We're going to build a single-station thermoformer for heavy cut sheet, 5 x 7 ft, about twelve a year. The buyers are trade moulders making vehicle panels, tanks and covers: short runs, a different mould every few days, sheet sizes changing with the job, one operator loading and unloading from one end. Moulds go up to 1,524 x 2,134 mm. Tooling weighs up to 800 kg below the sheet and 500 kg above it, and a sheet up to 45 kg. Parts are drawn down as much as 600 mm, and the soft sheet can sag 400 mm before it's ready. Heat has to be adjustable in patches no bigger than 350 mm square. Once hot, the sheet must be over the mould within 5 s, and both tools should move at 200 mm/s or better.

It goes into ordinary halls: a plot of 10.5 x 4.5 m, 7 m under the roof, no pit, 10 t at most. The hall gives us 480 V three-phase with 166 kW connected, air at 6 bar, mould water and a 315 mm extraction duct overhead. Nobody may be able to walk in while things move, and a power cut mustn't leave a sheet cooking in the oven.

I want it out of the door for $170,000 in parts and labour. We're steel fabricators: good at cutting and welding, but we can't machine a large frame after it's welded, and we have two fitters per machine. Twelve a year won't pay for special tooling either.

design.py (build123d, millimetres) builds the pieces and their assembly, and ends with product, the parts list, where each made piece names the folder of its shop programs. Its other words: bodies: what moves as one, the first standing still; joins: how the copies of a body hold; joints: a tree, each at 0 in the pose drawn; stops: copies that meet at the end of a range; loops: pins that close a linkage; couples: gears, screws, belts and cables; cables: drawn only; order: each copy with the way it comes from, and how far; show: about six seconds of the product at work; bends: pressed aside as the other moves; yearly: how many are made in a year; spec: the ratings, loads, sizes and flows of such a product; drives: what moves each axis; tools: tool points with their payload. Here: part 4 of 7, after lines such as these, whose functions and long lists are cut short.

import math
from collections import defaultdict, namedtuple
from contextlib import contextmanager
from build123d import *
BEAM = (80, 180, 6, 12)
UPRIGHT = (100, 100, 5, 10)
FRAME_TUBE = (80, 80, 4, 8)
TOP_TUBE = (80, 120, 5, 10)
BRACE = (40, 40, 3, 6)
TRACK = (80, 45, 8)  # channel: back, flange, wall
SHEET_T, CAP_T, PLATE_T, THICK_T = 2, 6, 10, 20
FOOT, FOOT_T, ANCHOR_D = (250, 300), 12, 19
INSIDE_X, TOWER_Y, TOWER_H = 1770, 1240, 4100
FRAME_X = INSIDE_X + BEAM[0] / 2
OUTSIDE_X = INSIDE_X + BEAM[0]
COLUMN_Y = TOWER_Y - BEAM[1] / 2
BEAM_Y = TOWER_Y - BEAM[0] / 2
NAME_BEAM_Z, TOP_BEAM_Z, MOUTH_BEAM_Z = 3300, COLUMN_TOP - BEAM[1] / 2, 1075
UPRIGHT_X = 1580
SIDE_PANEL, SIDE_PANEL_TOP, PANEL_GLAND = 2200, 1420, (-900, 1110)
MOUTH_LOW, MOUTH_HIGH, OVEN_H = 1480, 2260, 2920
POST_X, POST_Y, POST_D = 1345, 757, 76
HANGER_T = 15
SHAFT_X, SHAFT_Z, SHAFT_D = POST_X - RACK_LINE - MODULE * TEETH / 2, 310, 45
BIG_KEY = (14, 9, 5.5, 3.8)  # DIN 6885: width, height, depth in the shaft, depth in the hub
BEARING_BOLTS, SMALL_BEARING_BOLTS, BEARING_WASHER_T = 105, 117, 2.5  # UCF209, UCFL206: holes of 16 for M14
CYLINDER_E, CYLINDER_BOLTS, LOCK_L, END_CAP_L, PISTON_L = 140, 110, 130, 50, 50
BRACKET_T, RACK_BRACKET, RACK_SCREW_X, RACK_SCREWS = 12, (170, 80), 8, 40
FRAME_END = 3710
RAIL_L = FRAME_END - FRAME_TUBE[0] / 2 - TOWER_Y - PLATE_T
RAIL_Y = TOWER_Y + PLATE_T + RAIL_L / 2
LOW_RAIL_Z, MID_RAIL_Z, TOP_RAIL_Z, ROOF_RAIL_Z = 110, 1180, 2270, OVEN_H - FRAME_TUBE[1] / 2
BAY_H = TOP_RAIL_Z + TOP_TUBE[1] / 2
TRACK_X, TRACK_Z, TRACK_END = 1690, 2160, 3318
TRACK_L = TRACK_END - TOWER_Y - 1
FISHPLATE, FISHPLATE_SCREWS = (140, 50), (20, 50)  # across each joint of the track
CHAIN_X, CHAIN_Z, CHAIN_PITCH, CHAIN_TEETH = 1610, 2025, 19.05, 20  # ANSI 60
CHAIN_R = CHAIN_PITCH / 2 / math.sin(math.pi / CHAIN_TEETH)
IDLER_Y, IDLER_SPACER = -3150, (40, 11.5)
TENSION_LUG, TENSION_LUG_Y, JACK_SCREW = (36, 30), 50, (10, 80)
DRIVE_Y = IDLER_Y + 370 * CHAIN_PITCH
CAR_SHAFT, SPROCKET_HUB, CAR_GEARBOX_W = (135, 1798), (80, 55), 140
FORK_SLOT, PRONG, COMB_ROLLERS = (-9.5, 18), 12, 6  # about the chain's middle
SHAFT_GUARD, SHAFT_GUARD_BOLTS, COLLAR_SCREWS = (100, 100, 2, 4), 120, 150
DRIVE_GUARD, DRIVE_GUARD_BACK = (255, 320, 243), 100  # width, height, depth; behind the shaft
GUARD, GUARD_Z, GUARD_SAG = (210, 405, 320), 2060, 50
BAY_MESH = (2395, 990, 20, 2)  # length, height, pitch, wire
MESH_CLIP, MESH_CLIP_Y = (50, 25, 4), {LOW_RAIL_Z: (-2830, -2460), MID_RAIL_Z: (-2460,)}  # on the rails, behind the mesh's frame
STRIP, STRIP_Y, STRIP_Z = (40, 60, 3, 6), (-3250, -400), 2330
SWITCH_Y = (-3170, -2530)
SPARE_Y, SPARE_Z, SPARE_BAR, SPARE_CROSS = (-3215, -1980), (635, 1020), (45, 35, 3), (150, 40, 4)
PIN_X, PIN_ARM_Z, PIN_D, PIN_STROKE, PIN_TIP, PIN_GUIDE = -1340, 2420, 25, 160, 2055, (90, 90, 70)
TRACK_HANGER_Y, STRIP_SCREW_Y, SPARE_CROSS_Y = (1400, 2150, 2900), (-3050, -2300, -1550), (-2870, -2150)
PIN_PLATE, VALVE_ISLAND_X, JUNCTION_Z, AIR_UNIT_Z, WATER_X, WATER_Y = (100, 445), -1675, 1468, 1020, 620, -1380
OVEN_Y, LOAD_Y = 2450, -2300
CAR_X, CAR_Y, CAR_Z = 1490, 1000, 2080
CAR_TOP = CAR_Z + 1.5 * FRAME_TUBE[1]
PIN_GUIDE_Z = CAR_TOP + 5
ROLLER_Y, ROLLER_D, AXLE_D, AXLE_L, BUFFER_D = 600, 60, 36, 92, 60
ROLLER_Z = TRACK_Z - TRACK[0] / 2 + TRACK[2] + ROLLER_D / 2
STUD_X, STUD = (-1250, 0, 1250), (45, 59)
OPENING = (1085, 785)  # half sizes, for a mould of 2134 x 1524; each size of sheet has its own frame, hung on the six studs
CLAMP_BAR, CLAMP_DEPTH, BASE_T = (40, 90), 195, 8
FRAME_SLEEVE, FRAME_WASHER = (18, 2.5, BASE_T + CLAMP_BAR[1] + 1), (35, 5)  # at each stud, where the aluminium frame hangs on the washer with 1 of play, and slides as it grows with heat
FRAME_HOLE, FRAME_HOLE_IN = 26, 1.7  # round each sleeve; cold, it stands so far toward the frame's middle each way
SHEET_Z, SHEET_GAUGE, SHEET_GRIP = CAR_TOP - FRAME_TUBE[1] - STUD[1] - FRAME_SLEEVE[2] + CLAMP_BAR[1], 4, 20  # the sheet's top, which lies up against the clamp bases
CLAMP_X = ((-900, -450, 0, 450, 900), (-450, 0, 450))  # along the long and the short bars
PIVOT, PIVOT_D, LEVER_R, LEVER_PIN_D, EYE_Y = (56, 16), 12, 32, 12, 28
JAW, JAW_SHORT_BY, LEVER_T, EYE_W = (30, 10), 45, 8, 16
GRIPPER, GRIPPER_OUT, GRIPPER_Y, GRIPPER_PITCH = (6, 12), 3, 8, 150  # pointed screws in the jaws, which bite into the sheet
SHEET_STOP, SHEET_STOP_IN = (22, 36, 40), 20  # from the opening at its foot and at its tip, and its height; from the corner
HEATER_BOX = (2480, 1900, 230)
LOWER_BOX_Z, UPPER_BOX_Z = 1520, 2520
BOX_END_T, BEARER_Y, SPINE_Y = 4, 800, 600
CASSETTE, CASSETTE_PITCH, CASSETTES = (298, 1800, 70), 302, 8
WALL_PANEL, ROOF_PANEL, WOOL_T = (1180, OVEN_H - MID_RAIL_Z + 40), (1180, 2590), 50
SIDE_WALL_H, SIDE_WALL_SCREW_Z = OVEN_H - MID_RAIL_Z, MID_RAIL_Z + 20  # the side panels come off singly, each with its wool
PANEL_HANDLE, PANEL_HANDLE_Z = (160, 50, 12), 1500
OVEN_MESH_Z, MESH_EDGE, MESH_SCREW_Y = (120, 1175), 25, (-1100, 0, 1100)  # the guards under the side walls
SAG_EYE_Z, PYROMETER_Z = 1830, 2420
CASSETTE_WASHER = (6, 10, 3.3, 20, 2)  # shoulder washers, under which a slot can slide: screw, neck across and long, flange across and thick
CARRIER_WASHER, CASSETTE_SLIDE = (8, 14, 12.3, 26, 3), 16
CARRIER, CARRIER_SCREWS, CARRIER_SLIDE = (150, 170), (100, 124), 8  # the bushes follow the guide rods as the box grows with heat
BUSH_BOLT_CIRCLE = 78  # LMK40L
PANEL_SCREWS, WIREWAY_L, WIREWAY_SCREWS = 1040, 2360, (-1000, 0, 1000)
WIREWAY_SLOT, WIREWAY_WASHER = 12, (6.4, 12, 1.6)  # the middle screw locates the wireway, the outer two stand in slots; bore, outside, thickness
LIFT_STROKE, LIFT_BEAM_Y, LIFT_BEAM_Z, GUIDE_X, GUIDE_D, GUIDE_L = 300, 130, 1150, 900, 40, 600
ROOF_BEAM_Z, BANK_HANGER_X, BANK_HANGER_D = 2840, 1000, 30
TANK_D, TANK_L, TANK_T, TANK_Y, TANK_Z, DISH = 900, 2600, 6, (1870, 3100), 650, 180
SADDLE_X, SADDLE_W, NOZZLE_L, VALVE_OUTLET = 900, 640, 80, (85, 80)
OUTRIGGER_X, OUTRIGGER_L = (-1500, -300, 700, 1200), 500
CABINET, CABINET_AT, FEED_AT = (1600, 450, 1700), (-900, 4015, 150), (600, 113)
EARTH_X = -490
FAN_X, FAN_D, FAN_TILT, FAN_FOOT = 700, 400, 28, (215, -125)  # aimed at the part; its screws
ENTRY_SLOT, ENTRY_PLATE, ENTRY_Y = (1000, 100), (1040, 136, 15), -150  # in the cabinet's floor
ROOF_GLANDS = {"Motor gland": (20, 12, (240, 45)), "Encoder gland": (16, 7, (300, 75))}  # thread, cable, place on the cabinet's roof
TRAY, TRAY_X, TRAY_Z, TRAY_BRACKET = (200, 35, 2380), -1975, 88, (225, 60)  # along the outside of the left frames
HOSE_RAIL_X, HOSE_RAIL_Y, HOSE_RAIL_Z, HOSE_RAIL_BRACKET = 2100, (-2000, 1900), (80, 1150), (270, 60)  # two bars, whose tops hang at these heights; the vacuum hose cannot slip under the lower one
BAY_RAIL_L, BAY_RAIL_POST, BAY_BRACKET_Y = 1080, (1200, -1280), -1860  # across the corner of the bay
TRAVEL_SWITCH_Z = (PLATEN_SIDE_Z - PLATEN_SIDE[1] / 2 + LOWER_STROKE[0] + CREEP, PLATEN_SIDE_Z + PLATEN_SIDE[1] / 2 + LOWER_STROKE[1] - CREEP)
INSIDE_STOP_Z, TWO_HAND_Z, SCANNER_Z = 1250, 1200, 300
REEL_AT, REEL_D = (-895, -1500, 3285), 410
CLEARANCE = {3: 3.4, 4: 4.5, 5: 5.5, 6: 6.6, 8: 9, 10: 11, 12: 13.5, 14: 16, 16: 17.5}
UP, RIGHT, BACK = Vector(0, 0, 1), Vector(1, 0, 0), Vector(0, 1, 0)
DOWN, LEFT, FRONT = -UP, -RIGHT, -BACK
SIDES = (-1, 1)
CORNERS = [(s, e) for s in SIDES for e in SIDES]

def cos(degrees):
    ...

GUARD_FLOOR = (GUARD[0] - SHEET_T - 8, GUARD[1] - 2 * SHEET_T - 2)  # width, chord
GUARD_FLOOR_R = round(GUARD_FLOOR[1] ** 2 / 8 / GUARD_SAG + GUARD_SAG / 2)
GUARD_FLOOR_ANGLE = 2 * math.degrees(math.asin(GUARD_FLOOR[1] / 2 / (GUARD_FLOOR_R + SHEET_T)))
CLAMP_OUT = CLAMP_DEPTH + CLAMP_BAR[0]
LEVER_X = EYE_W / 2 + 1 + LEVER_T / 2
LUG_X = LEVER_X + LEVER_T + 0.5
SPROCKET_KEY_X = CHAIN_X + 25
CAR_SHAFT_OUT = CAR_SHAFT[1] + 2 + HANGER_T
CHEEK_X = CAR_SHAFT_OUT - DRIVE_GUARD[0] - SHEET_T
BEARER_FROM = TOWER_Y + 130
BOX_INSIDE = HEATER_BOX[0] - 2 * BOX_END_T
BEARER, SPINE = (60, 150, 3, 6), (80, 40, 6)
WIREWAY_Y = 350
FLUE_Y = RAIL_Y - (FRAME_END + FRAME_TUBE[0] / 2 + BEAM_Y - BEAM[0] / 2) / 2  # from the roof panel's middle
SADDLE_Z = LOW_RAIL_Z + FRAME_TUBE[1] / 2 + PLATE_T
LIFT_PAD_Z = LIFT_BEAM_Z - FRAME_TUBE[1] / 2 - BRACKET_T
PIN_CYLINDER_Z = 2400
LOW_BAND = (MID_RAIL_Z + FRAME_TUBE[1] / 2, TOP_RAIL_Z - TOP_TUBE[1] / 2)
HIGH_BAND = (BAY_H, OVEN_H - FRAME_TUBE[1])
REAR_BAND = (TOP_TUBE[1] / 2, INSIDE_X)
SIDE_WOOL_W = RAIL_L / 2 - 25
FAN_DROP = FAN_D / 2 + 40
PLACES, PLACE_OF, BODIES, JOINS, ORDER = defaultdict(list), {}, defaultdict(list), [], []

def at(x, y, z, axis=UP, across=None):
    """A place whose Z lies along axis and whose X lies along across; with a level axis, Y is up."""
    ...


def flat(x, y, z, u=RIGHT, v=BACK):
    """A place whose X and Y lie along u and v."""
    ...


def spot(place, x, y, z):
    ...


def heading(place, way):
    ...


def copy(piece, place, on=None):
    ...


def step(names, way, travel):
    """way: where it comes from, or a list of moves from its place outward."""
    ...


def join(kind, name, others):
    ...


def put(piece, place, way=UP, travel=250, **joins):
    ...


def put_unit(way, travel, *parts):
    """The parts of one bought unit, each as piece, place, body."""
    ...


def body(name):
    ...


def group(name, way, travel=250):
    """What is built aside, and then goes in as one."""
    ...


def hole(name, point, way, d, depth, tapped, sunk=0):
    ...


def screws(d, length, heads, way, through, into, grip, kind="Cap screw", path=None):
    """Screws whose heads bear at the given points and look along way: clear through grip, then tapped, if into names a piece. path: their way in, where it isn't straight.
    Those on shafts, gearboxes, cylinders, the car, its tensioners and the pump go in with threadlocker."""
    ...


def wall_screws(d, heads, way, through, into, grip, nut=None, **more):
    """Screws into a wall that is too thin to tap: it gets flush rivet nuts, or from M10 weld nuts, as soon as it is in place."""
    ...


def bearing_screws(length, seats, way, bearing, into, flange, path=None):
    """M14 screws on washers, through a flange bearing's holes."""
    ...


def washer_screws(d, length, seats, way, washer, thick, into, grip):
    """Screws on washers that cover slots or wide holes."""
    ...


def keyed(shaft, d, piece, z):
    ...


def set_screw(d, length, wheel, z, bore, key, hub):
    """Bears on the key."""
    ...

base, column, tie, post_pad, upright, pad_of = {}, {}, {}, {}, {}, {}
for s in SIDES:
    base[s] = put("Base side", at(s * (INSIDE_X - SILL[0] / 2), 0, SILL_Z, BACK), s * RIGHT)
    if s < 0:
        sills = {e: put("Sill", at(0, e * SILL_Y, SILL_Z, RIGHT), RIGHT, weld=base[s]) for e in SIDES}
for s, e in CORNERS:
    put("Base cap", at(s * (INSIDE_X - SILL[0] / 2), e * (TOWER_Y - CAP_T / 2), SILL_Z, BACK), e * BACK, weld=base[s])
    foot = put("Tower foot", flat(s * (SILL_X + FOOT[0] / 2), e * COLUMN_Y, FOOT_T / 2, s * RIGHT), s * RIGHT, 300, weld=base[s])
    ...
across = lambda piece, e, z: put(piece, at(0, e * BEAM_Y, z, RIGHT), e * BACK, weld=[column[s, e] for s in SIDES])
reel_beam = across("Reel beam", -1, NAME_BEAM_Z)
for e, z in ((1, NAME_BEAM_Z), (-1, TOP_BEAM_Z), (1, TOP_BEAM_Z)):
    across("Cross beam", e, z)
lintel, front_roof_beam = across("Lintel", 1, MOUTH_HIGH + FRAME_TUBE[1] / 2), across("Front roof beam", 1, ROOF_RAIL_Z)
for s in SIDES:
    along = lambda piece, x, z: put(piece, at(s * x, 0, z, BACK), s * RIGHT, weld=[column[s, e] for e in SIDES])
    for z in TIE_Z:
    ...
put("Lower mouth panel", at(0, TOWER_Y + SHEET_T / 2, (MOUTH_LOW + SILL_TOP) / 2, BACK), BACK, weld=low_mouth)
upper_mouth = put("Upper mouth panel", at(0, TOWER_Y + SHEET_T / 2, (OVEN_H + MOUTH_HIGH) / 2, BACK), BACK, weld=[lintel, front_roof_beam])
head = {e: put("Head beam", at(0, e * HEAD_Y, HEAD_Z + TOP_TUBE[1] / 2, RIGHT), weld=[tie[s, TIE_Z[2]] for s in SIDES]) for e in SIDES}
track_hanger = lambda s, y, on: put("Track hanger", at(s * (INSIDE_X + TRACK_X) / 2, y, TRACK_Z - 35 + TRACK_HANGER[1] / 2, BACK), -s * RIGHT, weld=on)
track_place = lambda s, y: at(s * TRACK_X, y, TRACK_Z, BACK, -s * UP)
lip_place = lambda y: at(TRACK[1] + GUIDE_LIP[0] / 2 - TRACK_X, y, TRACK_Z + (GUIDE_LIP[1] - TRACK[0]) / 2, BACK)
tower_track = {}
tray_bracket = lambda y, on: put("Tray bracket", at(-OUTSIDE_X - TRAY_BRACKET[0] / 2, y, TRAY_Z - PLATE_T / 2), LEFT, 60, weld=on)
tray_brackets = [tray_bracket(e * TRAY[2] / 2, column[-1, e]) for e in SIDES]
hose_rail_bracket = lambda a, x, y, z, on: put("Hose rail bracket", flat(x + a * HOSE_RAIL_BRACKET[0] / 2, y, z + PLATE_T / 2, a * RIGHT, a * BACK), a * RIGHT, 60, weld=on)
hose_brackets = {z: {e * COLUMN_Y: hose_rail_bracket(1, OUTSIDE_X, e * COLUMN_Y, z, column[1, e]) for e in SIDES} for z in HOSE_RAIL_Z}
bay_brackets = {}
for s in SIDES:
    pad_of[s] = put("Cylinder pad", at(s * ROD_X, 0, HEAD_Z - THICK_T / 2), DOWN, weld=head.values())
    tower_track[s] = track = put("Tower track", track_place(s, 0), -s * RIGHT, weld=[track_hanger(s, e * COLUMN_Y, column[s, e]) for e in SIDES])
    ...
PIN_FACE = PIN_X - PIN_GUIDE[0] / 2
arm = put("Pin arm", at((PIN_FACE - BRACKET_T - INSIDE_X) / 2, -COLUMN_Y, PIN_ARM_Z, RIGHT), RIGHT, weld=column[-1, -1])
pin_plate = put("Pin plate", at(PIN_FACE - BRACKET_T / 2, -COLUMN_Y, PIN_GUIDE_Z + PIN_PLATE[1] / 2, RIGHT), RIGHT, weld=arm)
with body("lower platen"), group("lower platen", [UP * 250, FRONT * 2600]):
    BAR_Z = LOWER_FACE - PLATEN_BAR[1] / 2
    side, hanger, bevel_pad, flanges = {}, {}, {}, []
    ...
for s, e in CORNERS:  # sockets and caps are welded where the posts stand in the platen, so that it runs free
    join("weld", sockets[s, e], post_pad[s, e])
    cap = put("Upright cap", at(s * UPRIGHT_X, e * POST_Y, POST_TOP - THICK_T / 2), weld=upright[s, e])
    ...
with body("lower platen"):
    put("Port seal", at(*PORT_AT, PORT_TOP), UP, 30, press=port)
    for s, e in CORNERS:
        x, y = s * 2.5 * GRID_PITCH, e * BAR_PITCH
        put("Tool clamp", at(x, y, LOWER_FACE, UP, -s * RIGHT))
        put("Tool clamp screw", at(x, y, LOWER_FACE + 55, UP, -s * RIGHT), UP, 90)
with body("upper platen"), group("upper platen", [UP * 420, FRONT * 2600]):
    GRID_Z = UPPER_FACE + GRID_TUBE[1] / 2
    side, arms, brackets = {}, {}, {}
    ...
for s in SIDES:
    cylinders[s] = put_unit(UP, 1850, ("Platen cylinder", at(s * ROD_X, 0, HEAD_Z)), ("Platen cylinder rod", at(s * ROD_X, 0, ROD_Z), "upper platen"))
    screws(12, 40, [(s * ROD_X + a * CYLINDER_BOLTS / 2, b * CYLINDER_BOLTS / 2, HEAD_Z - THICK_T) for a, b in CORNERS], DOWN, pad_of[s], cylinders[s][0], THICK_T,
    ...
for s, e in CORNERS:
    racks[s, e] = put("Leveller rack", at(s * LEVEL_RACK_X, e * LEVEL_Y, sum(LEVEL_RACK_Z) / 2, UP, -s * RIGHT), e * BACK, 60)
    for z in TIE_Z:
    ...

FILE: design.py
# ---------------------------------------------------------------- oven frame and bay frames: weldments, bolted to the tower's columns
def side_frame(s, e, post_piece, height, rails):
    """A post on its foot, rails that end in bolting plates, and the track. Gives the post, the rails by height, the plates and the track."""
    post = put(post_piece, at(s * FRAME_X, e * FRAME_END, (height - CAP_T + FOOT_T) / 2), s * RIGHT)
    put("Frame foot", at(s * FRAME_X, e * FRAME_END, FOOT_T / 2), s * RIGHT, weld=post)
    put("Post cap", at(s * FRAME_X, e * FRAME_END, height - CAP_T / 2), weld=post)
    found, plates = {}, {}
    for z, piece in rails.items():
        found[z] = put(piece, at(s * FRAME_X, e * RAIL_Y, z, -s * BACK, s * RIGHT), s * RIGHT, weld=post)
        plates[z] = put("Top rail plate" if z == TOP_RAIL_Z else "Rail plate", at(s * FRAME_X, e * (TOWER_Y + PLATE_T / 2), z, BACK), -e * BACK, weld=found[z])
    hangers = [track_hanger(s, e * y, found[TOP_RAIL_Z]) for y in TRACK_HANGER_Y]
    track = put("Bay track" if e < 0 else "Oven track", track_place(s, e * (TRACK_END - TRACK_L / 2)), -s * RIGHT, weld=hangers)
    if s < 0:
        put("Guide lip", lip_place(e * (TRACK_END - TRACK_L / 2)), RIGHT, 50, weld=track)
        tray_brackets.insert(len(tray_brackets) * (e > 0), tray_bracket(1.5 * e * TRAY[2], found[LOW_RAIL_Z]))
    return post, found, plates, track


def bolt_to_tower(s, e, plates):
    for z, name in plates.items():
        reach = (TOP_TUBE if z == TOP_RAIL_Z else FRAME_TUBE)[1] / 2 + 25
        for a in SIDES:
            wall_screws(12, [(s * FRAME_X, e * (TOWER_Y + PLATE_T), z + a * reach)], e * BACK, name, column[s, e], PLATE_T,
                        path=[e * BACK * 30, *[DOWN * 300] * (z + a * reach < TOP_RAIL_Z == z), -s * RIGHT * 400] if e < 0 else None)


OVEN_RAILS = {LOW_RAIL_Z: "Oven low rail", MID_RAIL_Z: "Oven mid rail", TOP_RAIL_Z: "Top rail", ROOF_RAIL_Z: "Oven rail"}
REAR_Y = FRAME_END + FRAME_TUBE[0] / 2
oven, rear_beam, shaft_bracket = {}, {}, {}

with group("oven frame", BACK, 500):
    oven[-1] = side_frame(-1, 1, "Oven post", OVEN_H, OVEN_RAILS)
    for z, piece in {LOW_RAIL_Z: "Earth beam", MID_RAIL_Z: "Rear wall beam", TOP_RAIL_Z: "Oven beam", ROOF_RAIL_Z: "Rear roof beam"}.items():
        rear_beam[z] = put(piece, at(0, FRAME_END, z, RIGHT), RIGHT, weld=oven[-1][0])
    oven[1] = side_frame(1, 1, "Oven post", OVEN_H, OVEN_RAILS)
    join("weld", oven[1][0], rear_beam.values())
    spanning = lambda piece, y, z, rail, way: put(piece, at(0, y, z, RIGHT), way, weld=[oven[s][1][rail] for s in SIDES])
    sole = spanning("Oven beam", BEARER_FROM - FRAME_TUBE[0] / 2, LOW_RAIL_Z, LOW_RAIL_Z, UP)
    lift_beams = [spanning("Oven beam", OVEN_Y + e * LIFT_BEAM_Y, LIFT_BEAM_Z, MID_RAIL_Z, UP) for e in SIDES]
    bank_beam = {e: spanning("Oven beam", OVEN_Y + e * SPINE_Y, ROOF_BEAM_Z, ROOF_RAIL_Z, UP) for e in SIDES}
    bank_hangers = {(s, e): put("Bank hanger", at(s * BANK_HANGER_X, OVEN_Y + e * SPINE_Y, (ROOF_BEAM_Z - FRAME_TUBE[1] / 2 + UPPER_BOX_Z) / 2), s * RIGHT, 1000, weld=bank_beam[e]) for s, e in CORNERS}
    bearer = {s: put("Tank bearer", at(s * SADDLE_X, (BEARER_FROM + FRAME_END - FRAME_TUBE[0] / 2) / 2, LOW_RAIL_Z, BACK), weld=[sole, rear_beam[LOW_RAIL_Z]]) for s in SIDES}
    lift_pad = {x: put("Guide pad" if x else "Lift pad", at(x, OVEN_Y, LIFT_PAD_Z + BRACKET_T / 2), DOWN, weld=lift_beams) for x in (-GUIDE_X, 0, GUIDE_X)}
    motor_post = put("Motor post", at(0, FRAME_END, (MID_RAIL_Z + TOP_RAIL_Z) / 2), BACK, weld=[rear_beam[MID_RAIL_Z], rear_beam[TOP_RAIL_Z]])
    put("Oven rear mesh", at(0, FRAME_END + 22, (LOW_RAIL_Z + MID_RAIL_Z) / 2, BACK), BACK, weld=[rear_beam[LOW_RAIL_Z], rear_beam[MID_RAIL_Z]])
    outrigger = {}
    for x in OUTRIGGER_X:
        outrigger[x] = put("Cabinet outrigger" if x < 0 else "Pump outrigger", at(x, REAR_Y + OUTRIGGER_L / 2, LOW_RAIL_Z, BACK), BACK, weld=rear_beam[LOW_RAIL_Z])
        y = REAR_Y + OUTRIGGER_L - 50
        put("Frame foot", at(x, y, FOOT_T / 2), BACK, weld=put("Outrigger leg", at(x, y, (LOW_RAIL_Z - FRAME_TUBE[1] / 2 + FOOT_T) / 2), BACK, weld=outrigger[x]))
    for s in SIDES:
        shaft_bracket[s] = put("Car shaft bracket", flat(s * (CAR_SHAFT[1] + 2 + HANGER_T / 2), DRIVE_Y, CHAIN_Z, BACK, UP), BACK, weld=oven[s][0])
bay, guard_plate, idler_plate, tension_lug = {}, {}, {}, {}
for s, name in zip(SIDES, ("Left", "Right")):
    bolt_to_tower(s, 1, oven[s][2])
    with group(f"{name} bay frame", FRONT, 1000):
        bay[s] = post, rails, plates, track = side_frame(s, -1, f"{name} bay post", BAY_H, {LOW_RAIL_Z: "Low rail", MID_RAIL_Z: f"{name} mid rail", TOP_RAIL_Z: "Switch rail" if s < 0 else "Top rail"})
        guard_plate[s] = put("Track end plate", at(s * (INSIDE_X + TRACK_X) / 2, -TRACK_END - PLATE_T / 2, GUARD_Z + 55, BACK), FRONT, weld=rails[TOP_RAIL_Z])
        idler_plate[s] = put("Idler plate", flat(s * (TRACK_X + BRACKET_T / 2), IDLER_Y, CHAIN_Z, BACK, UP), DOWN, weld=[guard_plate[s], track])
        tension_lug[s] = put("Tension lug", at(s * (TRACK_X - TENSION_LUG[0] / 2), IDLER_Y + TENSION_LUG_Y + BRACKET_T / 2, CHAIN_Z, BACK), -s * RIGHT, 60, weld=idler_plate[s])
        for low, high in ((LOW_RAIL_Z, MID_RAIL_Z), (MID_RAIL_Z, TOP_RAIL_Z)):
            put("Bay mesh", at(s * (FRAME_X + 22), FRAME_TUBE[0] / 2 - FRAME_END + BAY_MESH[0] / 2, low + (FRAME_TUBE[1] + BAY_MESH[1]) / 2, RIGHT), s * RIGHT, weld=[rails[low], rails[high]])
            for y in MESH_CLIP_Y[low]:
                put("Mesh clip", at(s * (FRAME_X + 18 - MESH_CLIP[0] / 2), y, low + (FRAME_TUBE[1] + MESH_CLIP[2]) / 2), UP, 30, weld=rails[low])
        if s > 0:
            for z, rail in zip(HOSE_RAIL_Z, (LOW_RAIL_Z, MID_RAIL_Z)):
                hose_brackets[z][BAY_BRACKET_Y] = hose_rail_bracket(1, OUTSIDE_X, BAY_BRACKET_Y, z, rails[rail])
                bay_brackets[z] = hose_rail_bracket(-1, INSIDE_X, BAY_BRACKET_Y, z, rails[rail])
    bolt_to_tower(s, -1, plates)
    for e, beyond in zip(SIDES, (track, oven[s][3])):  # the countersunk screws draw the two lengths into line
        fishplate = put("Fishplate", at(s * (TRACK_X + BRACKET_T / 2), e * TOWER_Y, TRACK_Z, s * RIGHT), [s * RIGHT * 20, e * BACK * 60, DOWN * 300, -s * RIGHT * 400])
        for a, length in zip(SIDES, (tower_track[s], beyond)):
            screws(8, 20, [(s * (TRACK_X - TRACK[2]), e * (TOWER_Y + a * y), TRACK_Z) for y in FISHPLATE_SCREWS], -s * RIGHT, length, fishplate, TRACK[2], "Countersunk screw")

# ---------------------------------------------------------------- vacuum tanks, oven lift and heater banks
nozzles = {}
for k, y in enumerate(TANK_Y):
    with group(f"tank {k + 1}", RIGHT, 3500):
        shell = put("Tank shell", at(0, y, TANK_Z, RIGHT))
        feet = {}
        for s in SIDES:
            dish = put("Tank head", at(s * TANK_L / 2, y, TANK_Z, s * RIGHT), s * RIGHT, weld=shell)
            nozzles[k, s] = put("Tank nozzle", at(s * (TANK_L / 2 + DISH + 20), y, TANK_Z, RIGHT), s * RIGHT, weld=dish)
            saddle = put("Tank saddle", at(s * SADDLE_X, y, TANK_Z, RIGHT), DOWN, weld=shell)
            feet[s] = put("Saddle foot", at(s * SADDLE_X, y, SADDLE_Z - PLATE_T / 2), DOWN, weld=saddle)
    for s in SIDES:
        wall_screws(8, [(s * SADDLE_X, y + e * (TANK_D / 2 + 20), SADDLE_Z) for e in SIDES], UP, feet[s], bearer[s], PLATE_T)
NOZZLE_X = TANK_L / 2 + DISH + 20 + NOZZLE_L / 2
put("Vacuum valve", at(NOZZLE_X - 30, TANK_Y[0], TANK_Z, RIGHT), RIGHT, 80, clamp=nozzles[0, 1])
lift = put_unit(DOWN, 560, ("Lift cylinder", at(0, OVEN_Y, LIFT_PAD_Z, DOWN, BACK)), ("Lift cylinder rod", at(0, OVEN_Y, LOWER_BOX_Z, DOWN), "lower heater bank"))
screws(12, 30, [(a * CYLINDER_BOLTS / 2, OVEN_Y + b * CYLINDER_BOLTS / 2, LIFT_PAD_Z + BRACKET_T) for a, b in CORNERS], UP, lift_pad[0], lift[0], BRACKET_T)
lift_rods = {0: lift[1]}
for x in (-GUIDE_X, GUIDE_X):
    seat = at(x, OVEN_Y, LIFT_PAD_Z + BRACKET_T)
    carrier = put("Guide carrier", seat * Pos(0, 0, BRACKET_T / 2))
    feet = [seat * Pos(a * CARRIER_SCREWS[0] / 2, b * CARRIER_SCREWS[1] / 2) for a, b in CORNERS]
    step([copy("Carrier washer", foot) for foot in feet], UP, 30)
    grip = CARRIER_WASHER[2] + CARRIER_WASHER[4]
    screws(8, 30, [spot(foot, 0, 0, grip) for foot in feet], UP, [], lift_pad[x], grip)
    bush, reach = put("Linear bush", seat * Pos(0, 0, BRACKET_T)), BUSH_BOLT_CIRCLE / 2 * cos(45)
    screws(8, 20, [spot(seat, a * reach, b * reach, BRACKET_T + 13) for a, b in CORNERS], UP, bush, carrier, 13)
    with body("lower heater bank"):
        lift_rods[x] = put("Guide rod", at(x, OVEN_Y, LOWER_BOX_Z - GUIDE_L / 2), UP, 300)


def heater_box(name, place, spine_piece, spines, way):
    """place: the middle of the box's floor, with Z toward the sheet."""
    inward = heading(place, UP)
    with group(name, way, 3200):
        tray = put(name, place * Pos(0, 0, SHEET_T / 2))
        rims = [put("Heater box side", place * at(0, e * (HEATER_BOX[1] - SHEET_T) / 2, HEATER_BOX[2] / 2, BACK), e * BACK, weld=tray) for e in SIDES]
        bearers = [put("Cassette bearer", place * at(0, e * BEARER_Y, SHEET_T + BEARER[1] / 2, RIGHT), inward, weld=tray) for e in SIDES]
        ribs = [put(spine_piece, place * at(0, y, SHEET_T + z, RIGHT), inward, weld=tray) for y, z in spines]
        for s in SIDES:
            put("Heater box end", place * at(s * (BOX_INSIDE + BOX_END_T) / 2, 0, HEATER_BOX[2] / 2, RIGHT), heading(place, s * RIGHT), weld=[tray, *rims, *bearers, *ribs])
        wireway = put("Heater wireway", place * Pos(0, WIREWAY_Y, SHEET_T), inward)
        hole(tray, spot(place, 0, WIREWAY_Y, 0), inward, CLEARANCE[6], SHEET_T, False)
        washer_screws(6, 12, [spot(place, x, WIREWAY_Y, 0) for x in WIREWAY_SCREWS], -inward, "Wireway washer", WIREWAY_WASHER[2], wireway, SHEET_T)
    return tray, rims, bearers, ribs


def fit_cassettes(place, bearers, way):
    for k in range(CASSETTES):
        seat = place * Pos(CASSETTE_PITCH * (k - (CASSETTES - 1) / 2), 0, SHEET_T + BEARER[1])
        cassette = put("Heater cassette", seat, way, 100)
        inward, grip = heading(place, UP), CASSETTE_WASHER[2] + CASSETTE_WASHER[4]
        wall_screws(6, [spot(seat, 0, -BEARER_Y, 3)], inward, cassette, bearers[0], 3, kind="Stainless screw")
        put("Cassette washer", seat * Pos(0, BEARER_Y), inward, 20)
        wall_screws(6, [spot(seat, 0, BEARER_Y, grip)], inward, [], bearers[1], grip, kind="Stainless screw")


LOWER_BOX, UPPER_BOX = at(0, OVEN_Y, LOWER_BOX_Z), at(0, OVEN_Y, UPPER_BOX_Z, DOWN, LEFT)
SPINE_GRIP, UNDER_TRACK = SHEET_T + SPINE[2], [DOWN * 480, RIGHT * 3200]
with body("lower heater bank"):
    tray, rims, bearers, ribs = heater_box("Lower heater back", LOWER_BOX, "Lift spine", [(0, BEARER[1] / 2)], RIGHT)
    for x, into in lift_rods.items():
        hole(ribs[0], spot(LOWER_BOX, x, 0, SHEET_T + BEARER[1]), DOWN, 26, BEARER[2], False)  # lets the screw's head through
        screws(16, 30, [(x, OVEN_Y, LOWER_BOX_Z + SHEET_T + BEARER[2])], UP, [ribs[0], tray], into, SHEET_T + BEARER[2], path=[UP * 240])
    fit_cassettes(LOWER_BOX, bearers, UP)
    put("Heater screen", LOWER_BOX * Pos(0, 0, HEATER_BOX[2] + 4), UP, 100, rests=rims)
tray, rims, bearers, ribs = heater_box("Upper heater back", UPPER_BOX, "Hanger spine", [(-SPINE_Y, 0), (SPINE_Y, 0)], UNDER_TRACK)
for s, e in CORNERS:
    screws(12, 30, [(s * BANK_HANGER_X, OVEN_Y + e * SPINE_Y, UPPER_BOX_Z - SPINE_GRIP)], DOWN, [ribs[e > 0], tray], bank_hangers[s, e], SPINE_GRIP, path=UNDER_TRACK)
fit_cassettes(UPPER_BOX, bearers, UNDER_TRACK)

# ---------------------------------------------------------------- sheet car with its clamp frame
# The bases are fixed above the sheet and the jaws swing down and out. So the sheet is lifted in from the bay, and the part is lowered out.
CLAMPS = {"front": 180, "rear": 0, "right": -90, "left": 90}
CLAMP_PLACE = {name: Pos(0, OVEN_Y, SHEET_Z) * Rot(0, 0, turn) * Pos(0, OPENING[turn % 180 == 0], 0) * Rot(0, 180, 0) for name, turn in CLAMPS.items()}
clamp_cylinders, grippers = {}, {}


def clamp_bar(name):
    """In its own place X runs along the sheet's edge, Y outward and Z down."""
    place, short = CLAMP_PLACE[name], name in ("left", "right")
    size, xs, half, along, out = "Short" if short else "Long", CLAMP_X[short], OPENING[short], heading(place, RIGHT), heading(place, BACK)
    outer = lambda x: 1 if x >= 0 else -1
    with group(f"{name} clamp bar", out):
        base = put(f"{size} clamp base", place * Pos(0, CLAMP_OUT / 2, -BASE_T / 2))
        lugs = [put("Pivot lug", place * at(x + outer(x) * LUG_X, *PIVOT, RIGHT), DOWN, weld=base) for x in xs]
        for a in SIDES:
            put("Sheet stop", place * at(a * (half - SHEET_STOP_IN), 0, 0, RIGHT), DOWN, weld=base)
        bar = put(f"{size} clamp bar", place * at(0, CLAMP_DEPTH + CLAMP_BAR[0] / 2, CLAMP_BAR[1] / 2, RIGHT), DOWN)
        screws(8, 25, [spot(place, a * x, CLAMP_DEPTH + CLAMP_BAR[0] / 2, -BASE_T) for a in SIDES for x in (225, xs[-1] + 225)], UP, base, bar, BASE_T)
        with body(f"{name} jaw"), group(f"{name} jaw", DOWN, 100):
            face = SHEET_GAUGE + GRIPPER_OUT
            jaw = put(f"{size} jaw", place * at(0, JAW[0] / 2, face + JAW[1] / 2, RIGHT))
            for x in xs:
                put("Jaw lever", place * at(x + outer(x) * LEVER_X, *PIVOT, RIGHT), DOWN, weld=jaw)
            count = 2 * round((half - JAW_SHORT_BY) / GRIPPER_PITCH)
            points = [GRIPPER_PITCH * (k - (count - 1) / 2) for k in range(count)]
            grippers[name] = [copy("Gripper point", place * Pos(x, GRIPPER_Y, SHEET_GAUGE + GRIPPER[1])) for x in points]
            step(grippers[name], DOWN, 25)
            for x in points:
                hole(jaw, spot(place, x, GRIPPER_Y, face + JAW[1]), UP, GRIPPER[0], JAW[1], True)
        put(f"{size} pivot rod", place * at(0, *PIVOT, RIGHT), along, 2 * xs[-1] + 100)
        step([copy("Set screw M4x10", at(*spot(PLACE_OF[lug], 0, PIVOT[1], 0), DOWN)) for lug in lugs], DOWN, 25)
        hole(lugs[0], spot(PLACE_OF[lugs[0]], 0, PIVOT[1], 0), UP, 4, PIVOT[1] - 3, True)
        clamp_cylinders[name] = []
        for x in xs:
            seat = place * at(x, CLAMP_DEPTH, PIVOT[1] + LEVER_R, FRONT)
            clamp_cylinders[name].append(put_unit(DOWN, 100, ("Clamp cylinder", seat), ("Clamp cylinder rod", seat, f"{name} clamp")))
            screws(6, 50, [spot(seat, a * 25, a * 25, -CLAMP_BAR[0]) for a in SIDES], out, bar, clamp_cylinders[name][-1][0], CLAMP_BAR[0])
        with body(f"{name} clamp"):
            put(f"{size} lever pin", place * at(0, EYE_Y, PIVOT[1] + LEVER_R, RIGHT), along, 2 * xs[-1] + 60)
            eyes = [spot(place, x, EYE_Y, PIVOT[1] + LEVER_R + LEVER_PIN_D / 2 + 5) for x in xs]
            step([copy("Set screw M4x5", at(*eye, DOWN)) for eye in eyes], DOWN, 20)
            hole(clamp_cylinders[name][0][1], eyes[0], UP, 4, 7, True)
    return base, bar


rollers, forks, combs = {}, {}, {}
with body("car"), group("car", FRONT, 7400):
    side = {}
    for s in SIDES:
        side[s] = put("Car side", at(s * CAR_X, OVEN_Y, CAR_Z, BACK), DOWN)
        if s < 0:
            member = {e: put("Car front member" if e < 0 else "Car rear member", at(0, OVEN_Y + e * CAR_Y, CAR_Z + FRAME_TUBE[1], RIGHT), weld=side[s]) for e in SIDES}
    join("weld", side[1], member.values())
    studs = {(x, e): put("Clamp frame stud", at(x, OVEN_Y + e * CAR_Y, CAR_TOP - FRAME_TUBE[1] - STUD[1] / 2), DOWN, weld=member[e]) for x in STUD_X for e in SIDES}
    FLANK, axles = CAR_X + FRAME_TUBE[0] / 2, {}
    for s, e in CORNERS:
        y = OVEN_Y + e * ROLLER_Y
        cheek = put("Roller plate", at(s * (FLANK + THICK_T / 2), y, ROLLER_Z, RIGHT), s * RIGHT, weld=side[s])
        axles[s, e] = put("Roller axle", at(s * (FLANK + THICK_T), y, ROLLER_Z, s * RIGHT), s * RIGHT, weld=cheek)
    for s in SIDES:
        forks[s] = put("Chain fork", flat(s * CHAIN_X, OVEN_Y, CHAIN_Z + CHAIN_R, s * RIGHT, UP), s * RIGHT, weld=side[s])
    cam = put("Switch cam", at(-FLANK - CAP_T / 2, OVEN_Y - CAR_Y, CAR_Z + FRAME_TUBE[1], RIGHT), LEFT, weld=member[-1])
    put("Locating lug", at(PIN_X, OVEN_Y - COLUMN_Y, CAR_Z + FRAME_TUBE[1]), FRONT, weld=member[-1])
    for s, e in CORNERS:
        seat = at(s * (FLANK + THICK_T + AXLE_L), OVEN_Y + e * ROLLER_Y, ROLLER_Z, s * RIGHT)
        rollers[s, e] = put("Car roller" if s < 0 else "Floating roller", seat, s * RIGHT, 40)
        hole(axles[s, e], seat.position, -s * RIGHT, 20, 29, True)
    with group("clamp frame", DOWN):
        frame = {name: clamp_bar(name) for name in ("front", "left", "right")}
        sheet = put("Plastic sheet", at(0, OVEN_Y, SHEET_Z), BACK, 1700)
        frame["rear"] = clamp_bar("rear")
        for (s, short), (e, long) in [(a, b) for a in zip(SIDES, ("left", "right")) for b in zip(SIDES, ("front", "rear"))]:
            heads = [(s * (OPENING[0] + CLAMP_OUT - CLAMP_BAR[0] / 2), OVEN_Y + e * (OPENING[1] + CLAMP_OUT), SHEET_Z - z) for z in (20, 70)]
            screws(10, 60, heads, e * BACK, frame[long][1], frame[short][1], CLAMP_BAR[0])
    for e, long in zip(SIDES, ("front", "rear")):
        y, top, high = OVEN_Y + e * CAR_Y, CAR_TOP - FRAME_TUBE[1] - STUD[1], FRAME_SLEEVE[2]
        for s, x in zip((-1, 0, 1), STUD_X):
            for name in frame[long]:
                hole(name, (x - s * FRAME_HOLE_IN, y - e * FRAME_HOLE_IN, top - high), UP, FRAME_HOLE, high, False)
            grip = high + FRAME_WASHER[1]
            put("Clamp frame sleeve", at(x, y, top - high / 2), DOWN, 120)
            join("rests", frame[long][1], put("Clamp frame washer", at(x, y, top - grip), DOWN, 30))
            screws(12, 120, [(x, y, top - grip)], DOWN, [], studs[x, e], grip)
    CAR_AIR = at(REEL_AT[0], OVEN_Y - CAR_Y - FRAME_TUBE[0] / 2, CAR_Z + FRAME_TUBE[1], FRONT)
    wall_screws(6, [spot(CAR_AIR, a * 58, 0, 25) for a in SIDES], FRONT, put("Air manifold", CAR_AIR, FRONT), member[-1], 25)

buffers = {}
for s in SIDES:
    for e, y, track in ((-1, LOAD_Y, bay[s][3]), (1, OVEN_Y, oven[s][3])):
        seat = at(s * (TRACK_X - TRACK[2]), y + e * (ROLLER_Y + (ROLLER_D + BUFFER_D) / 2), TRACK_Z, -s * RIGHT)
        buffers[s, e] = put("Car buffer", seat, e * BACK, 420)
        screws(10, 35, [spot(seat, 0, 0, 14)], -s * RIGHT, track, None, 14 + TRACK[2])
        put("Buffer nut", at(*spot(seat, 0, 0, -TRACK[2]), s * RIGHT), s * RIGHT, 25)

# ---------------------------------------------------------------- oven walls: glass wool stuck to screwed panels
PANEL_Z = OVEN_H - WALL_PANEL[1] / 2
WOOL_X, WOOL_Y = OUTSIDE_X - WOOL_T / 2, REAR_Y - WOOL_T / 2
sag_eyes = {s: at(s * INSIDE_X, RAIL_Y, MID_RAIL_Z, -s * RIGHT) for s in SIDES}
for s in SIDES:
    wall_screws(5, [spot(sag_eyes[s], a * 28, 0, 5) for a in SIDES], -s * RIGHT, put("Sag eye", sag_eyes[s], -s * RIGHT, 60), oven[s][1][MID_RAIL_Z], 5)
    for e in SIDES:
        y, face = RAIL_Y + e * RAIL_L / 4, s * (OUTSIDE_X + SHEET_T)
        with group(f"side wall {s + 2}{'ab'[e > 0]}", s * RIGHT):
            panel = put("Side wall panel", at(s * (OUTSIDE_X + SHEET_T / 2), y, OVEN_H - SIDE_WALL_H / 2, RIGHT))
            for a in SIDES:
                put("Panel handle", at(face, y + a * RAIL_L / 8, PANEL_HANDLE_Z, s * RIGHT), s * RIGHT, 60, weld=panel)
            for piece, band in (("Low side wool", LOW_BAND), ("High side wool", HIGH_BAND)):
                put(piece, at(s * WOOL_X, RAIL_Y + e * SIDE_WOOL_W / 2, sum(band) / 2, RIGHT), -s * RIGHT, glue=panel)
        for z, rail in ((SIDE_WALL_SCREW_Z, MID_RAIL_Z), (ROOF_RAIL_Z, ROOF_RAIL_Z)):
            wall_screws(6, [(face, y + a * PANEL_SCREWS / 2, z) for a in SIDES], s * RIGHT, panel, oven[s][1][rail], SHEET_T)
    mesh = put("Oven side mesh", at(s * (OUTSIDE_X + 6), RAIL_Y, sum(OVEN_MESH_Z) / 2, s * RIGHT), s * RIGHT)
    for z, rail in ((OVEN_MESH_Z[0] + MESH_EDGE / 2, LOW_RAIL_Z), (OVEN_MESH_Z[1] - MESH_EDGE / 2, MID_RAIL_Z)):
        wall_screws(6, [(s * (OUTSIDE_X + 12), RAIL_Y + y, z) for y in MESH_SCREW_Y], s * RIGHT, mesh, oven[s][1][rail], 12)
PYROMETER = at(0, TOWER_Y + SHEET_T, PYROMETER_Z, BACK)
wall_screws(5, [spot(PYROMETER, a * 25, 0, 4) for a in SIDES], BACK, put("Pyrometer", PYROMETER, UP, 600), upper_mouth, 4)
high = put("High rear wool", at(0, WOOL_Y, sum(HIGH_BAND) / 2, BACK), BACK)
low = {s: put("Low rear wool", flat(s * sum(REAR_BAND) / 2, WOOL_Y, sum(LOW_BAND) / 2, s * RIGHT, UP), BACK) for s in SIDES}
for s in (-1, 1, 0):
    x = s * WALL_PANEL[0]
    panel = put("Chain wall panel" if s else "Motor wall panel", flat(x, REAR_Y + SHEET_T / 2, PANEL_Z, (s or 1) * RIGHT, UP), BACK, glue=[high, low[s or 1]])
    for z in (MID_RAIL_Z, ROOF_RAIL_Z):
        wall_screws(6, [(x + a * PANEL_SCREWS / 2, REAR_Y + SHEET_T, z) for a in SIDES], BACK, panel, rear_beam[z], SHEET_T)
    with group(f"roof panel {s + 2}", UP):
        roof = put("Roof panel" if s else "Flue roof panel", at(x, RAIL_Y - FLUE_Y, OVEN_H + SHEET_T / 2))
        if not s:
            put("Flue spigot", at(x, RAIL_Y, OVEN_H + SHEET_T), weld=roof)
        put("Roof wool" if s else "Flue roof wool", at(x, RAIL_Y, OVEN_H - 12.5), DOWN, glue=roof)
    for y, beam in ((BEAM_Y, front_roof_beam), (FRAME_END, rear_beam[ROOF_RAIL_Z])):
        wall_screws(6, [(x + a * PANEL_SCREWS / 2, y, OVEN_H + SHEET_T) for a in SIDES], UP, roof, beam, SHEET_T)

# ---------------------------------------------------------------- car drive, chains and guards
sprockets, idlers, bearing, collars = {}, {}, {}, {}
with group("car drive", BACK, 300):
    motor = flat(0, DRIVE_Y, CHAIN_Z, BACK, UP)
    car_motor = put_unit(UP, 0, ("Car gearmotor", motor), ("Car gearmotor output", motor, "car drive shaft"))
    for s in SIDES:
        with body("car drive shaft"):
            coupling = put("Step coupling", at(s * (CAR_SHAFT[0] - 1), DRIVE_Y, CHAIN_Z, s * RIGHT), s * RIGHT, 70, clamp=car_motor[1])
            shaft = put("Car shaft", at(s * sum(CAR_SHAFT) / 2, DRIVE_Y, CHAIN_Z, s * RIGHT, UP), s * RIGHT, 70, clamp=coupling)
        with group(f"shaft guard {s + 2}", s * RIGHT, 1750):
            on_shaft = lambda x: flat(s * x, DRIVE_Y, CHAIN_Z, BACK, UP)
            flange = put("Shaft guard flange", on_shaft((CAR_GEARBOX_W + CAP_T) / 2))
            sleeve = put("Shaft guard", on_shaft((CAR_GEARBOX_W / 2 + CAP_T + CHEEK_X - SHEET_T) / 2), s * RIGHT, weld=flange)
            collars[s] = put("Shaft guard collar", on_shaft(CHEEK_X - SHEET_T / 2), s * RIGHT, weld=sleeve)
        heads = [(s * (CAR_GEARBOX_W / 2 + CAP_T), DRIVE_Y + a * SHAFT_GUARD_BOLTS / 2, CHAIN_Z + b * SHAFT_GUARD_BOLTS / 2) for a, b in CORNERS]
        screws(6, 16, heads, s * RIGHT, flange, car_motor[0], CAP_T)
        with body("car drive shaft"):
            keyed(shaft, SHAFT_D, "Big key", SPROCKET_KEY_X - sum(CAR_SHAFT) / 2)
            sprockets[s] = put("Drive sprocket", at(s * CHAIN_X, DRIVE_Y, CHAIN_Z, s * RIGHT, UP), s * RIGHT)
            set_screw(8, 12, sprockets[s], 30, SHAFT_D, BIG_KEY, SPROCKET_HUB[0])
        seat = at(s * (CAR_SHAFT[1] + 2), DRIVE_Y, CHAIN_Z, -s * RIGHT)
        bearing[s], ring = put_unit(s * RIGHT, 70, ("Square bearing", seat), ("Square bearing ring", seat, "car drive shaft"))
        join("clamp", ring, shaft)
wall_screws(10, [(a * 35, REAR_Y + SHEET_T + 15, CHAIN_Z + b * 105) for a, b in CORNERS], BACK, [car_motor[0], panel], motor_post, 15 + SHEET_T)
IDLER = {-1: "left idler", 1: "right idler"}
chains = {}
for s in SIDES:
    for b in SIDES:
        heads = [spot(PLACE_OF[bearing[s]], a * BEARING_BOLTS / 2, b * BEARING_BOLTS / 2, 18) for a in SIDES]
        bearing_screws(35, heads, -s * RIGHT, bearing[s], shaft_bracket[s], 18, path=[-s * RIGHT * 45, b * UP * 120, BACK * 400])
    on_axis = lambda x, way: at(s * x, IDLER_Y, CHAIN_Z, way * s * RIGHT, UP)
    put("Idler spacer", on_axis((TRACK_X + CHAIN_X + 10) / 2, 1), -s * RIGHT)
    idlers[s] = put_unit(-s * RIGHT, 100, ("Idler sprocket", on_axis(CHAIN_X, 1), IDLER[s]), ("Idler ring", on_axis(CHAIN_X, 1)))[0]
    put("Cap screw M16x120", on_axis(CHAIN_X - 10, -1), -s * RIGHT, 140)
    put("Idler washer", on_axis(TRACK_X + BRACKET_T, 1), s * RIGHT, 30)
    put("Idler nut", on_axis(TRACK_X + BRACKET_T + 3, 1), s * RIGHT, 30)
    jack = Vector(s * (TRACK_X - TENSION_LUG[0] / 2), IDLER_Y + IDLER_SPACER[0] / 2 + JACK_SCREW[1], CHAIN_Z)  # its tip pushes the idler's spacer
    screws(*JACK_SCREW, [jack], BACK, [], tension_lug[s], jack.Y - IDLER_Y - TENSION_LUG_Y - BRACKET_T, "Hexagon screw")
    with body("car"):
        combs[s] = put("Chain comb", flat(s * CHAIN_X, OVEN_Y, CHAIN_Z + CHAIN_R, BACK, UP), s * RIGHT, 22)
        screws(6, 20, [spot(PLACE_OF[forks[s]], 0, FORK_SLOT[1] + PRONG, 0)], UP, forks[s], combs[s], PRONG)
    chains[s] = copy("Roller chain", flat(s * CHAIN_X, (IDLER_Y + DRIVE_Y) / 2, CHAIN_Z, BACK, UP))
    ORDER.append({"put": [chains[s]], "in_place": "wound"})  # closed with its connecting link, and set to 90 of sag with the jack screw
    with group(f"drive guard {s + 2}", BACK, 300):
        hood = put("Drive guard", at(s * (CAR_SHAFT_OUT - DRIVE_GUARD[0] / 2), DRIVE_Y + DRIVE_GUARD_BACK, CHAIN_Z, FRONT, UP))
        inner = put("Inner guard cheek", flat(s * (CHEEK_X + SHEET_T / 2), DRIVE_Y, CHAIN_Z, BACK, UP), -s * RIGHT, weld=hood)
        cheek = put("Outer guard cheek", flat(s * (CAR_SHAFT_OUT + SHEET_T / 2), DRIVE_Y, CHAIN_Z, BACK, UP), s * RIGHT, weld=hood)
    screws(8, 12, [(s * (CAR_SHAFT_OUT + SHEET_T), DRIVE_Y - 105, CHAIN_Z + a * 80) for a in SIDES], s * RIGHT, cheek, shaft_bracket[s], SHEET_T)
    wall_screws(6, [(s * (CHEEK_X - SHEET_T), DRIVE_Y, CHAIN_Z + a * COLLAR_SCREWS / 2) for a in SIDES], -s * RIGHT, collars[s], inner, SHEET_T)
    with group(f"chain guard {s + 2}", [FRONT * 5, -s * RIGHT * 300]):
        x, front = s * (INSIDE_X - GUARD[0]), -TRACK_END - PLATE_T - SHEET_T
        guard = put("Chain guard", at(x, front + GUARD[1] / 2, GUARD_Z, s * RIGHT, BACK))
        put("Guard mesh", PLACE_OF[guard] * Pos(5, 0, SHEET_T + 1.6), s * RIGHT, weld=guard)
        rise = GUARD_Z - GUARD[2] / 2 + 18 + (GUARD_FLOOR_R + SHEET_T) * cos(GUARD_FLOOR_ANGLE / 2)
        put("Guard floor", at(x + s * (SHEET_T + GUARD_FLOOR[0] / 2), front + 2 * SHEET_T + GUARD_FLOOR[1] / 2, rise, UP, BACK), DOWN, weld=guard)
    screws(8, 12, [(s * (INSIDE_X + TRACK_X) / 2, front, GUARD_Z + a * 100) for a in SIDES], FRONT, guard, guard_plate[s], SHEET_T)

# ---------------------------------------------------------------- fittings on the tower and the bay
guide = put("Pin guide", at(PIN_X, -COLUMN_Y, PIN_GUIDE_Z), RIGHT)
screws(8, 25, [(PIN_FACE - BRACKET_T, -COLUMN_Y + a * 30, PIN_GUIDE_Z + PIN_GUIDE[2] / 2) for a in SIDES], LEFT, pin_plate, guide, BRACKET_T)
pin = put_unit(UP, 260, ("Pin cylinder", at(PIN_X, -COLUMN_Y, PIN_CYLINDER_Z)), ("Locating pin", at(PIN_X, -COLUMN_Y, PIN_TIP), "locating pin"))
screws(8, 20, [(PIN_FACE - BRACKET_T, -COLUMN_Y + a * 22, PIN_CYLINDER_Z + 225) for a in SIDES], LEFT, pin_plate, pin[0], BRACKET_T)
FAN = {-1: "left fan", 1: "right fan"}
fans, FAN_Y, FAN_Z = {}, BEAM_Y + FAN_FOOT[1], MOUTH_HIGH + FRAME_TUBE[1] + FAN_DROP
for s in SIDES:
    seat = at(s * FAN_X, FAN_Y, FAN_Z, FRONT)
    fans[s] = put_unit(FRONT, 150, ("Cooling fan", seat), ("Fan impeller", seat * Rot(FAN_TILT, 0, 0), FAN[s]))
    wall_screws(8, [spot(seat, a * FAN_FOOT[0], 8 - FAN_DROP, FAN_FOOT[1]) for a in SIDES], UP, fans[s][0], lintel, 8, path=[UP * 200, FRONT * 2800])
REEL = at(*REEL_AT, RIGHT)
reel = put_unit(FRONT, 250, ("Hose reel", REEL), ("Reel hose", REEL))[0]
wall_screws(10, [(REEL_AT[0] + 180, -TOWER_Y - 10, REEL_AT[2] + z) for z in (-50, 65)], FRONT, reel, reel_beam, 10)
VALVES = at(VALVE_ISLAND_X, -BEAM_Y, NAME_BEAM_Z - BEAM[1] / 2)
wall_screws(8, [spot(VALVES, a * 71, 0, -8) for a in SIDES], DOWN, put("Valve island", VALVES, DOWN), reel_beam, 8)
JUNCTION = at(60 - UPRIGHT_X, -POST_Y - UPRIGHT[1] / 2, JUNCTION_Z, FRONT)
wall_screws(6, [spot(JUNCTION, -60, a * 127, 3) for a in SIDES], FRONT, put("Junction box", JUNCTION, FRONT), "Junction upright-1", 3)
TRAVEL_SWITCHES = [at(UPRIGHT[0] / 2 - UPRIGHT_X, POST_Y - 20, z, RIGHT) for z in TRAVEL_SWITCH_Z]  # the platen's side beam comes before them where it must creep, and covers them as far as the buffers
for seat in TRAVEL_SWITCHES:
    wall_screws(5, [spot(seat, 10, y, 5) for y in (-30, -58)], RIGHT, put("Travel switch", seat, BACK, 150), upright[-1, 1], 5, path=[RIGHT * 30, BACK * 150])
INSIDE_STOP = at(-UPRIGHT_X, POST_Y - UPRIGHT[1] / 2, INSIDE_STOP_Z, FRONT)
wall_screws(5, [spot(INSIDE_STOP, 0, a * 47, 3) for a in SIDES], FRONT, put("Stop box", INSIDE_STOP, FRONT, 100), upright[-1, 1], 3)
TWO_HAND, SCANNER = (at(-INSIDE_X, -FRAME_END, z, RIGHT) for z in (TWO_HAND_Z, SCANNER_Z))
wall_screws(5, [spot(TWO_HAND, 0, a * 222, 3) for a in SIDES], RIGHT, put("Two hand station", TWO_HAND, RIGHT, 100), bay[-1][0], 3)
wall_screws(5, [spot(SCANNER, 0, y, 3) for y in (-63, 40)], RIGHT, put("Laser scanner", SCANNER, RIGHT, 100), bay[-1][0], 3)
for k in range(3):
    tray = put("Cable tray", at(TRAY_X, (k - 1) * TRAY[2], TRAY_Z), LEFT)
    for e, bracket in zip(SIDES, tray_brackets[k:]):
        screws(6, 12, [spot(PLACE_OF[tray], TRAY[0] / 2 - 12, e * (TRAY[2] / 2 - 15), SHEET_T)], UP, tray, bracket, SHEET_T)
put("Panel gland", at(-INSIDE_X, *PANEL_GLAND, LEFT), LEFT, 120, clamp="Gland panel-1")
STRIP_X = STRIP[0] / 2 - INSIDE_X
strip = put("Switch strip", at(STRIP_X, sum(STRIP_Y) / 2, STRIP_Z, BACK), RIGHT, 60)
for y in STRIP_SCREW_Y:
    hole(strip, (STRIP[0] - INSIDE_X, y, STRIP_Z - 17), LEFT, 13, STRIP[2], False)  # lets the screw's head through
    wall_screws(6, [(STRIP[2] - INSIDE_X, y, STRIP_Z - 17)], RIGHT, strip, bay[-1][1][TOP_RAIL_Z], STRIP[2], path=[RIGHT * 70])
wands = []
for y in SWITCH_Y:
    seat = at(STRIP_X, y, STRIP_Z + STRIP[1] / 2)
    switch, wand = put_unit(UP, 200, ("Limit switch", seat), ("Switch wand", seat))
    wands.append(wand)
    wall_screws(5, [spot(seat, 0, a * 44, 5) for a in SIDES], UP, switch, strip, 5)
with group("spare frame", RIGHT):  # a spare clamp section in aluminium, hung on the bay's side
    x = 3 - INSIDE_X
    top = put("Spare frame bar", at(x, sum(SPARE_Y) / 2, SPARE_Z[1], BACK, UP))
    crosses = [put("Spare frame cross bar", at(x, y, sum(SPARE_Z) / 2, UP, FRONT), DOWN, weld=top) for y in SPARE_CROSS_Y]
    put("Spare frame bar", at(x, sum(SPARE_Y) / 2, SPARE_Z[0], BACK, UP), DOWN, weld=crosses)
    straps = {y: put("Spare frame strap", at(x - 1.5, y, (MID_RAIL_Z + SPARE_Z[1]) / 2, RIGHT), LEFT, weld=top) for y in SPARE_CROSS_Y}
for y, strap in straps.items():
    wall_screws(6, [(x, y, MID_RAIL_Z)], RIGHT, strap, bay[-1][1][MID_RAIL_Z], 3)
AIR = at(-FRAME_X, -FRAME_END - FRAME_TUBE[1] / 2, AIR_UNIT_Z)
air = put_unit(FRONT, 150, ("Air unit", AIR), ("Air lever", AIR))[0]
wall_screws(6, [spot(AIR, a * 10, -5, 116) for a in SIDES], FRONT, air, bay[-1][0], 5)
WATER = at(INSIDE_X, WATER_Y, MID_RAIL_Z, LEFT)
wall_screws(6, [spot(WATER, a * 45, 0, 30) for a in SIDES], LEFT, put("Water manifold", WATER, LEFT), bay[1][1][MID_RAIL_Z], 30)
for z, found in hose_brackets.items():  # the vacuum hose lies between these bars and the machine
    with group(f"hose rail {z}", RIGHT):
        rail = put("Hose rail", at(HOSE_RAIL_X, sum(HOSE_RAIL_Y) / 2, z - BRACE[1] / 2, BACK))
        for e, y in zip(SIDES, HOSE_RAIL_Y):
            put("Hose rail cap", at(HOSE_RAIL_X, y + e * CAP_T / 2, z - BRACE[1] / 2, BACK), e * BACK, weld=rail)
    for y, bracket in found.items():
        wall_screws(8, [(HOSE_RAIL_X, y, z + PLATE_T)], UP, bracket, rail, PLATE_T)
rail_post, rail_screw = Vector(*BAY_RAIL_POST, 0), Vector(INSIDE_X + OUTSIDE_X - HOSE_RAIL_X, BAY_BRACKET_Y, 0)
slant, bay_rails = (rail_screw - rail_post).normalized(), {}
with group("bay hose rail", LEFT):
    post = put("Hose rail post", at(*BAY_RAIL_POST, (HOSE_RAIL_Z[1] + PLATE_T) / 2, UP, slant))
    put("Hose rail foot", at(*BAY_RAIL_POST, PLATE_T / 2, UP, slant), DOWN, weld=post)
    put("Hose rail cap", at(*BAY_RAIL_POST, HOSE_RAIL_Z[1] + CAP_T / 2, UP, slant), weld=post)
    for z in HOSE_RAIL_Z:
        on_rail = lambda reach: rail_post + slant * (BRACE[0] / 2 + reach) + UP * (z - BRACE[1] / 2)
        bay_rails[z] = put("Bay hose rail", at(*on_rail(BAY_RAIL_L / 2), slant), slant, weld=post)
        put("Hose rail cap", at(*on_rail(BAY_RAIL_L + CAP_T / 2), slant), slant, weld=bay_rails[z])
for z, rail in bay_rails.items():
    wall_screws(8, [rail_screw + UP * (z + PLATE_T)], UP, bay_brackets[z], rail, PLATE_T)

# ---------------------------------------------------------------- pump and cabinet, behind the oven
DECK_Z = LOW_RAIL_Z + FRAME_TUBE[1] / 2
PUMP = at(sum(OUTRIGGER_X[2:]) / 2, REAR_Y + 290, DECK_Z)
pump = put("Vacuum pump", PUMP, BACK, 500)
for x in OUTRIGGER_X[2:]:
    wall_screws(8, [(x, PUMP.position.Y + e * 165, DECK_Z + 10) for e in SIDES], UP, pump, outrigger[x], 10)
EARTH = at(EARTH_X, REAR_Y, LOW_RAIL_Z + 15, BACK, RIGHT)
put("Earth lug", EARTH, BACK, 50)
put("Lock washer", EARTH * Pos(0, 0, 2.5), BACK, 20)
wall_screws(8, [spot(EARTH, 0, 0, 3.3)], BACK, [], rear_beam[LOW_RAIL_Z], 3.3, "Weld nut")
cabinet = put("Cabinet", at(*CABINET_AT), BACK, 500)
FEED = Vector(CABINET_AT) + Vector(*FEED_AT, CABINET[2])
put("Supply gland", Pos(FEED), UP, 40, clamp=cabinet)
ROOF_ENTRY = {piece: Vector(CABINET_AT) + Vector(*where, CABINET[2]) for piece, (_, _, where) in ROOF_GLANDS.items()}
for piece, entry in ROOF_ENTRY.items():
    put(piece, Pos(entry), UP, 40, clamp=cabinet)
ENTRY = Pos(CABINET_AT) * Pos(0, ENTRY_Y, 2)
heads = [spot(ENTRY, k * (ENTRY_SLOT[0] / 2 - 20), e * (ENTRY_SLOT[1] / 2 + 10), ENTRY_PLATE[2]) for k in (-1, 0, 1) for e in SIDES]
wall_screws(5, heads, UP, put("Cable entry plate", ENTRY, [UP * 100, BACK * 500]), cabinet, ENTRY_PLATE[2], path=[UP * 100, BACK * 500])
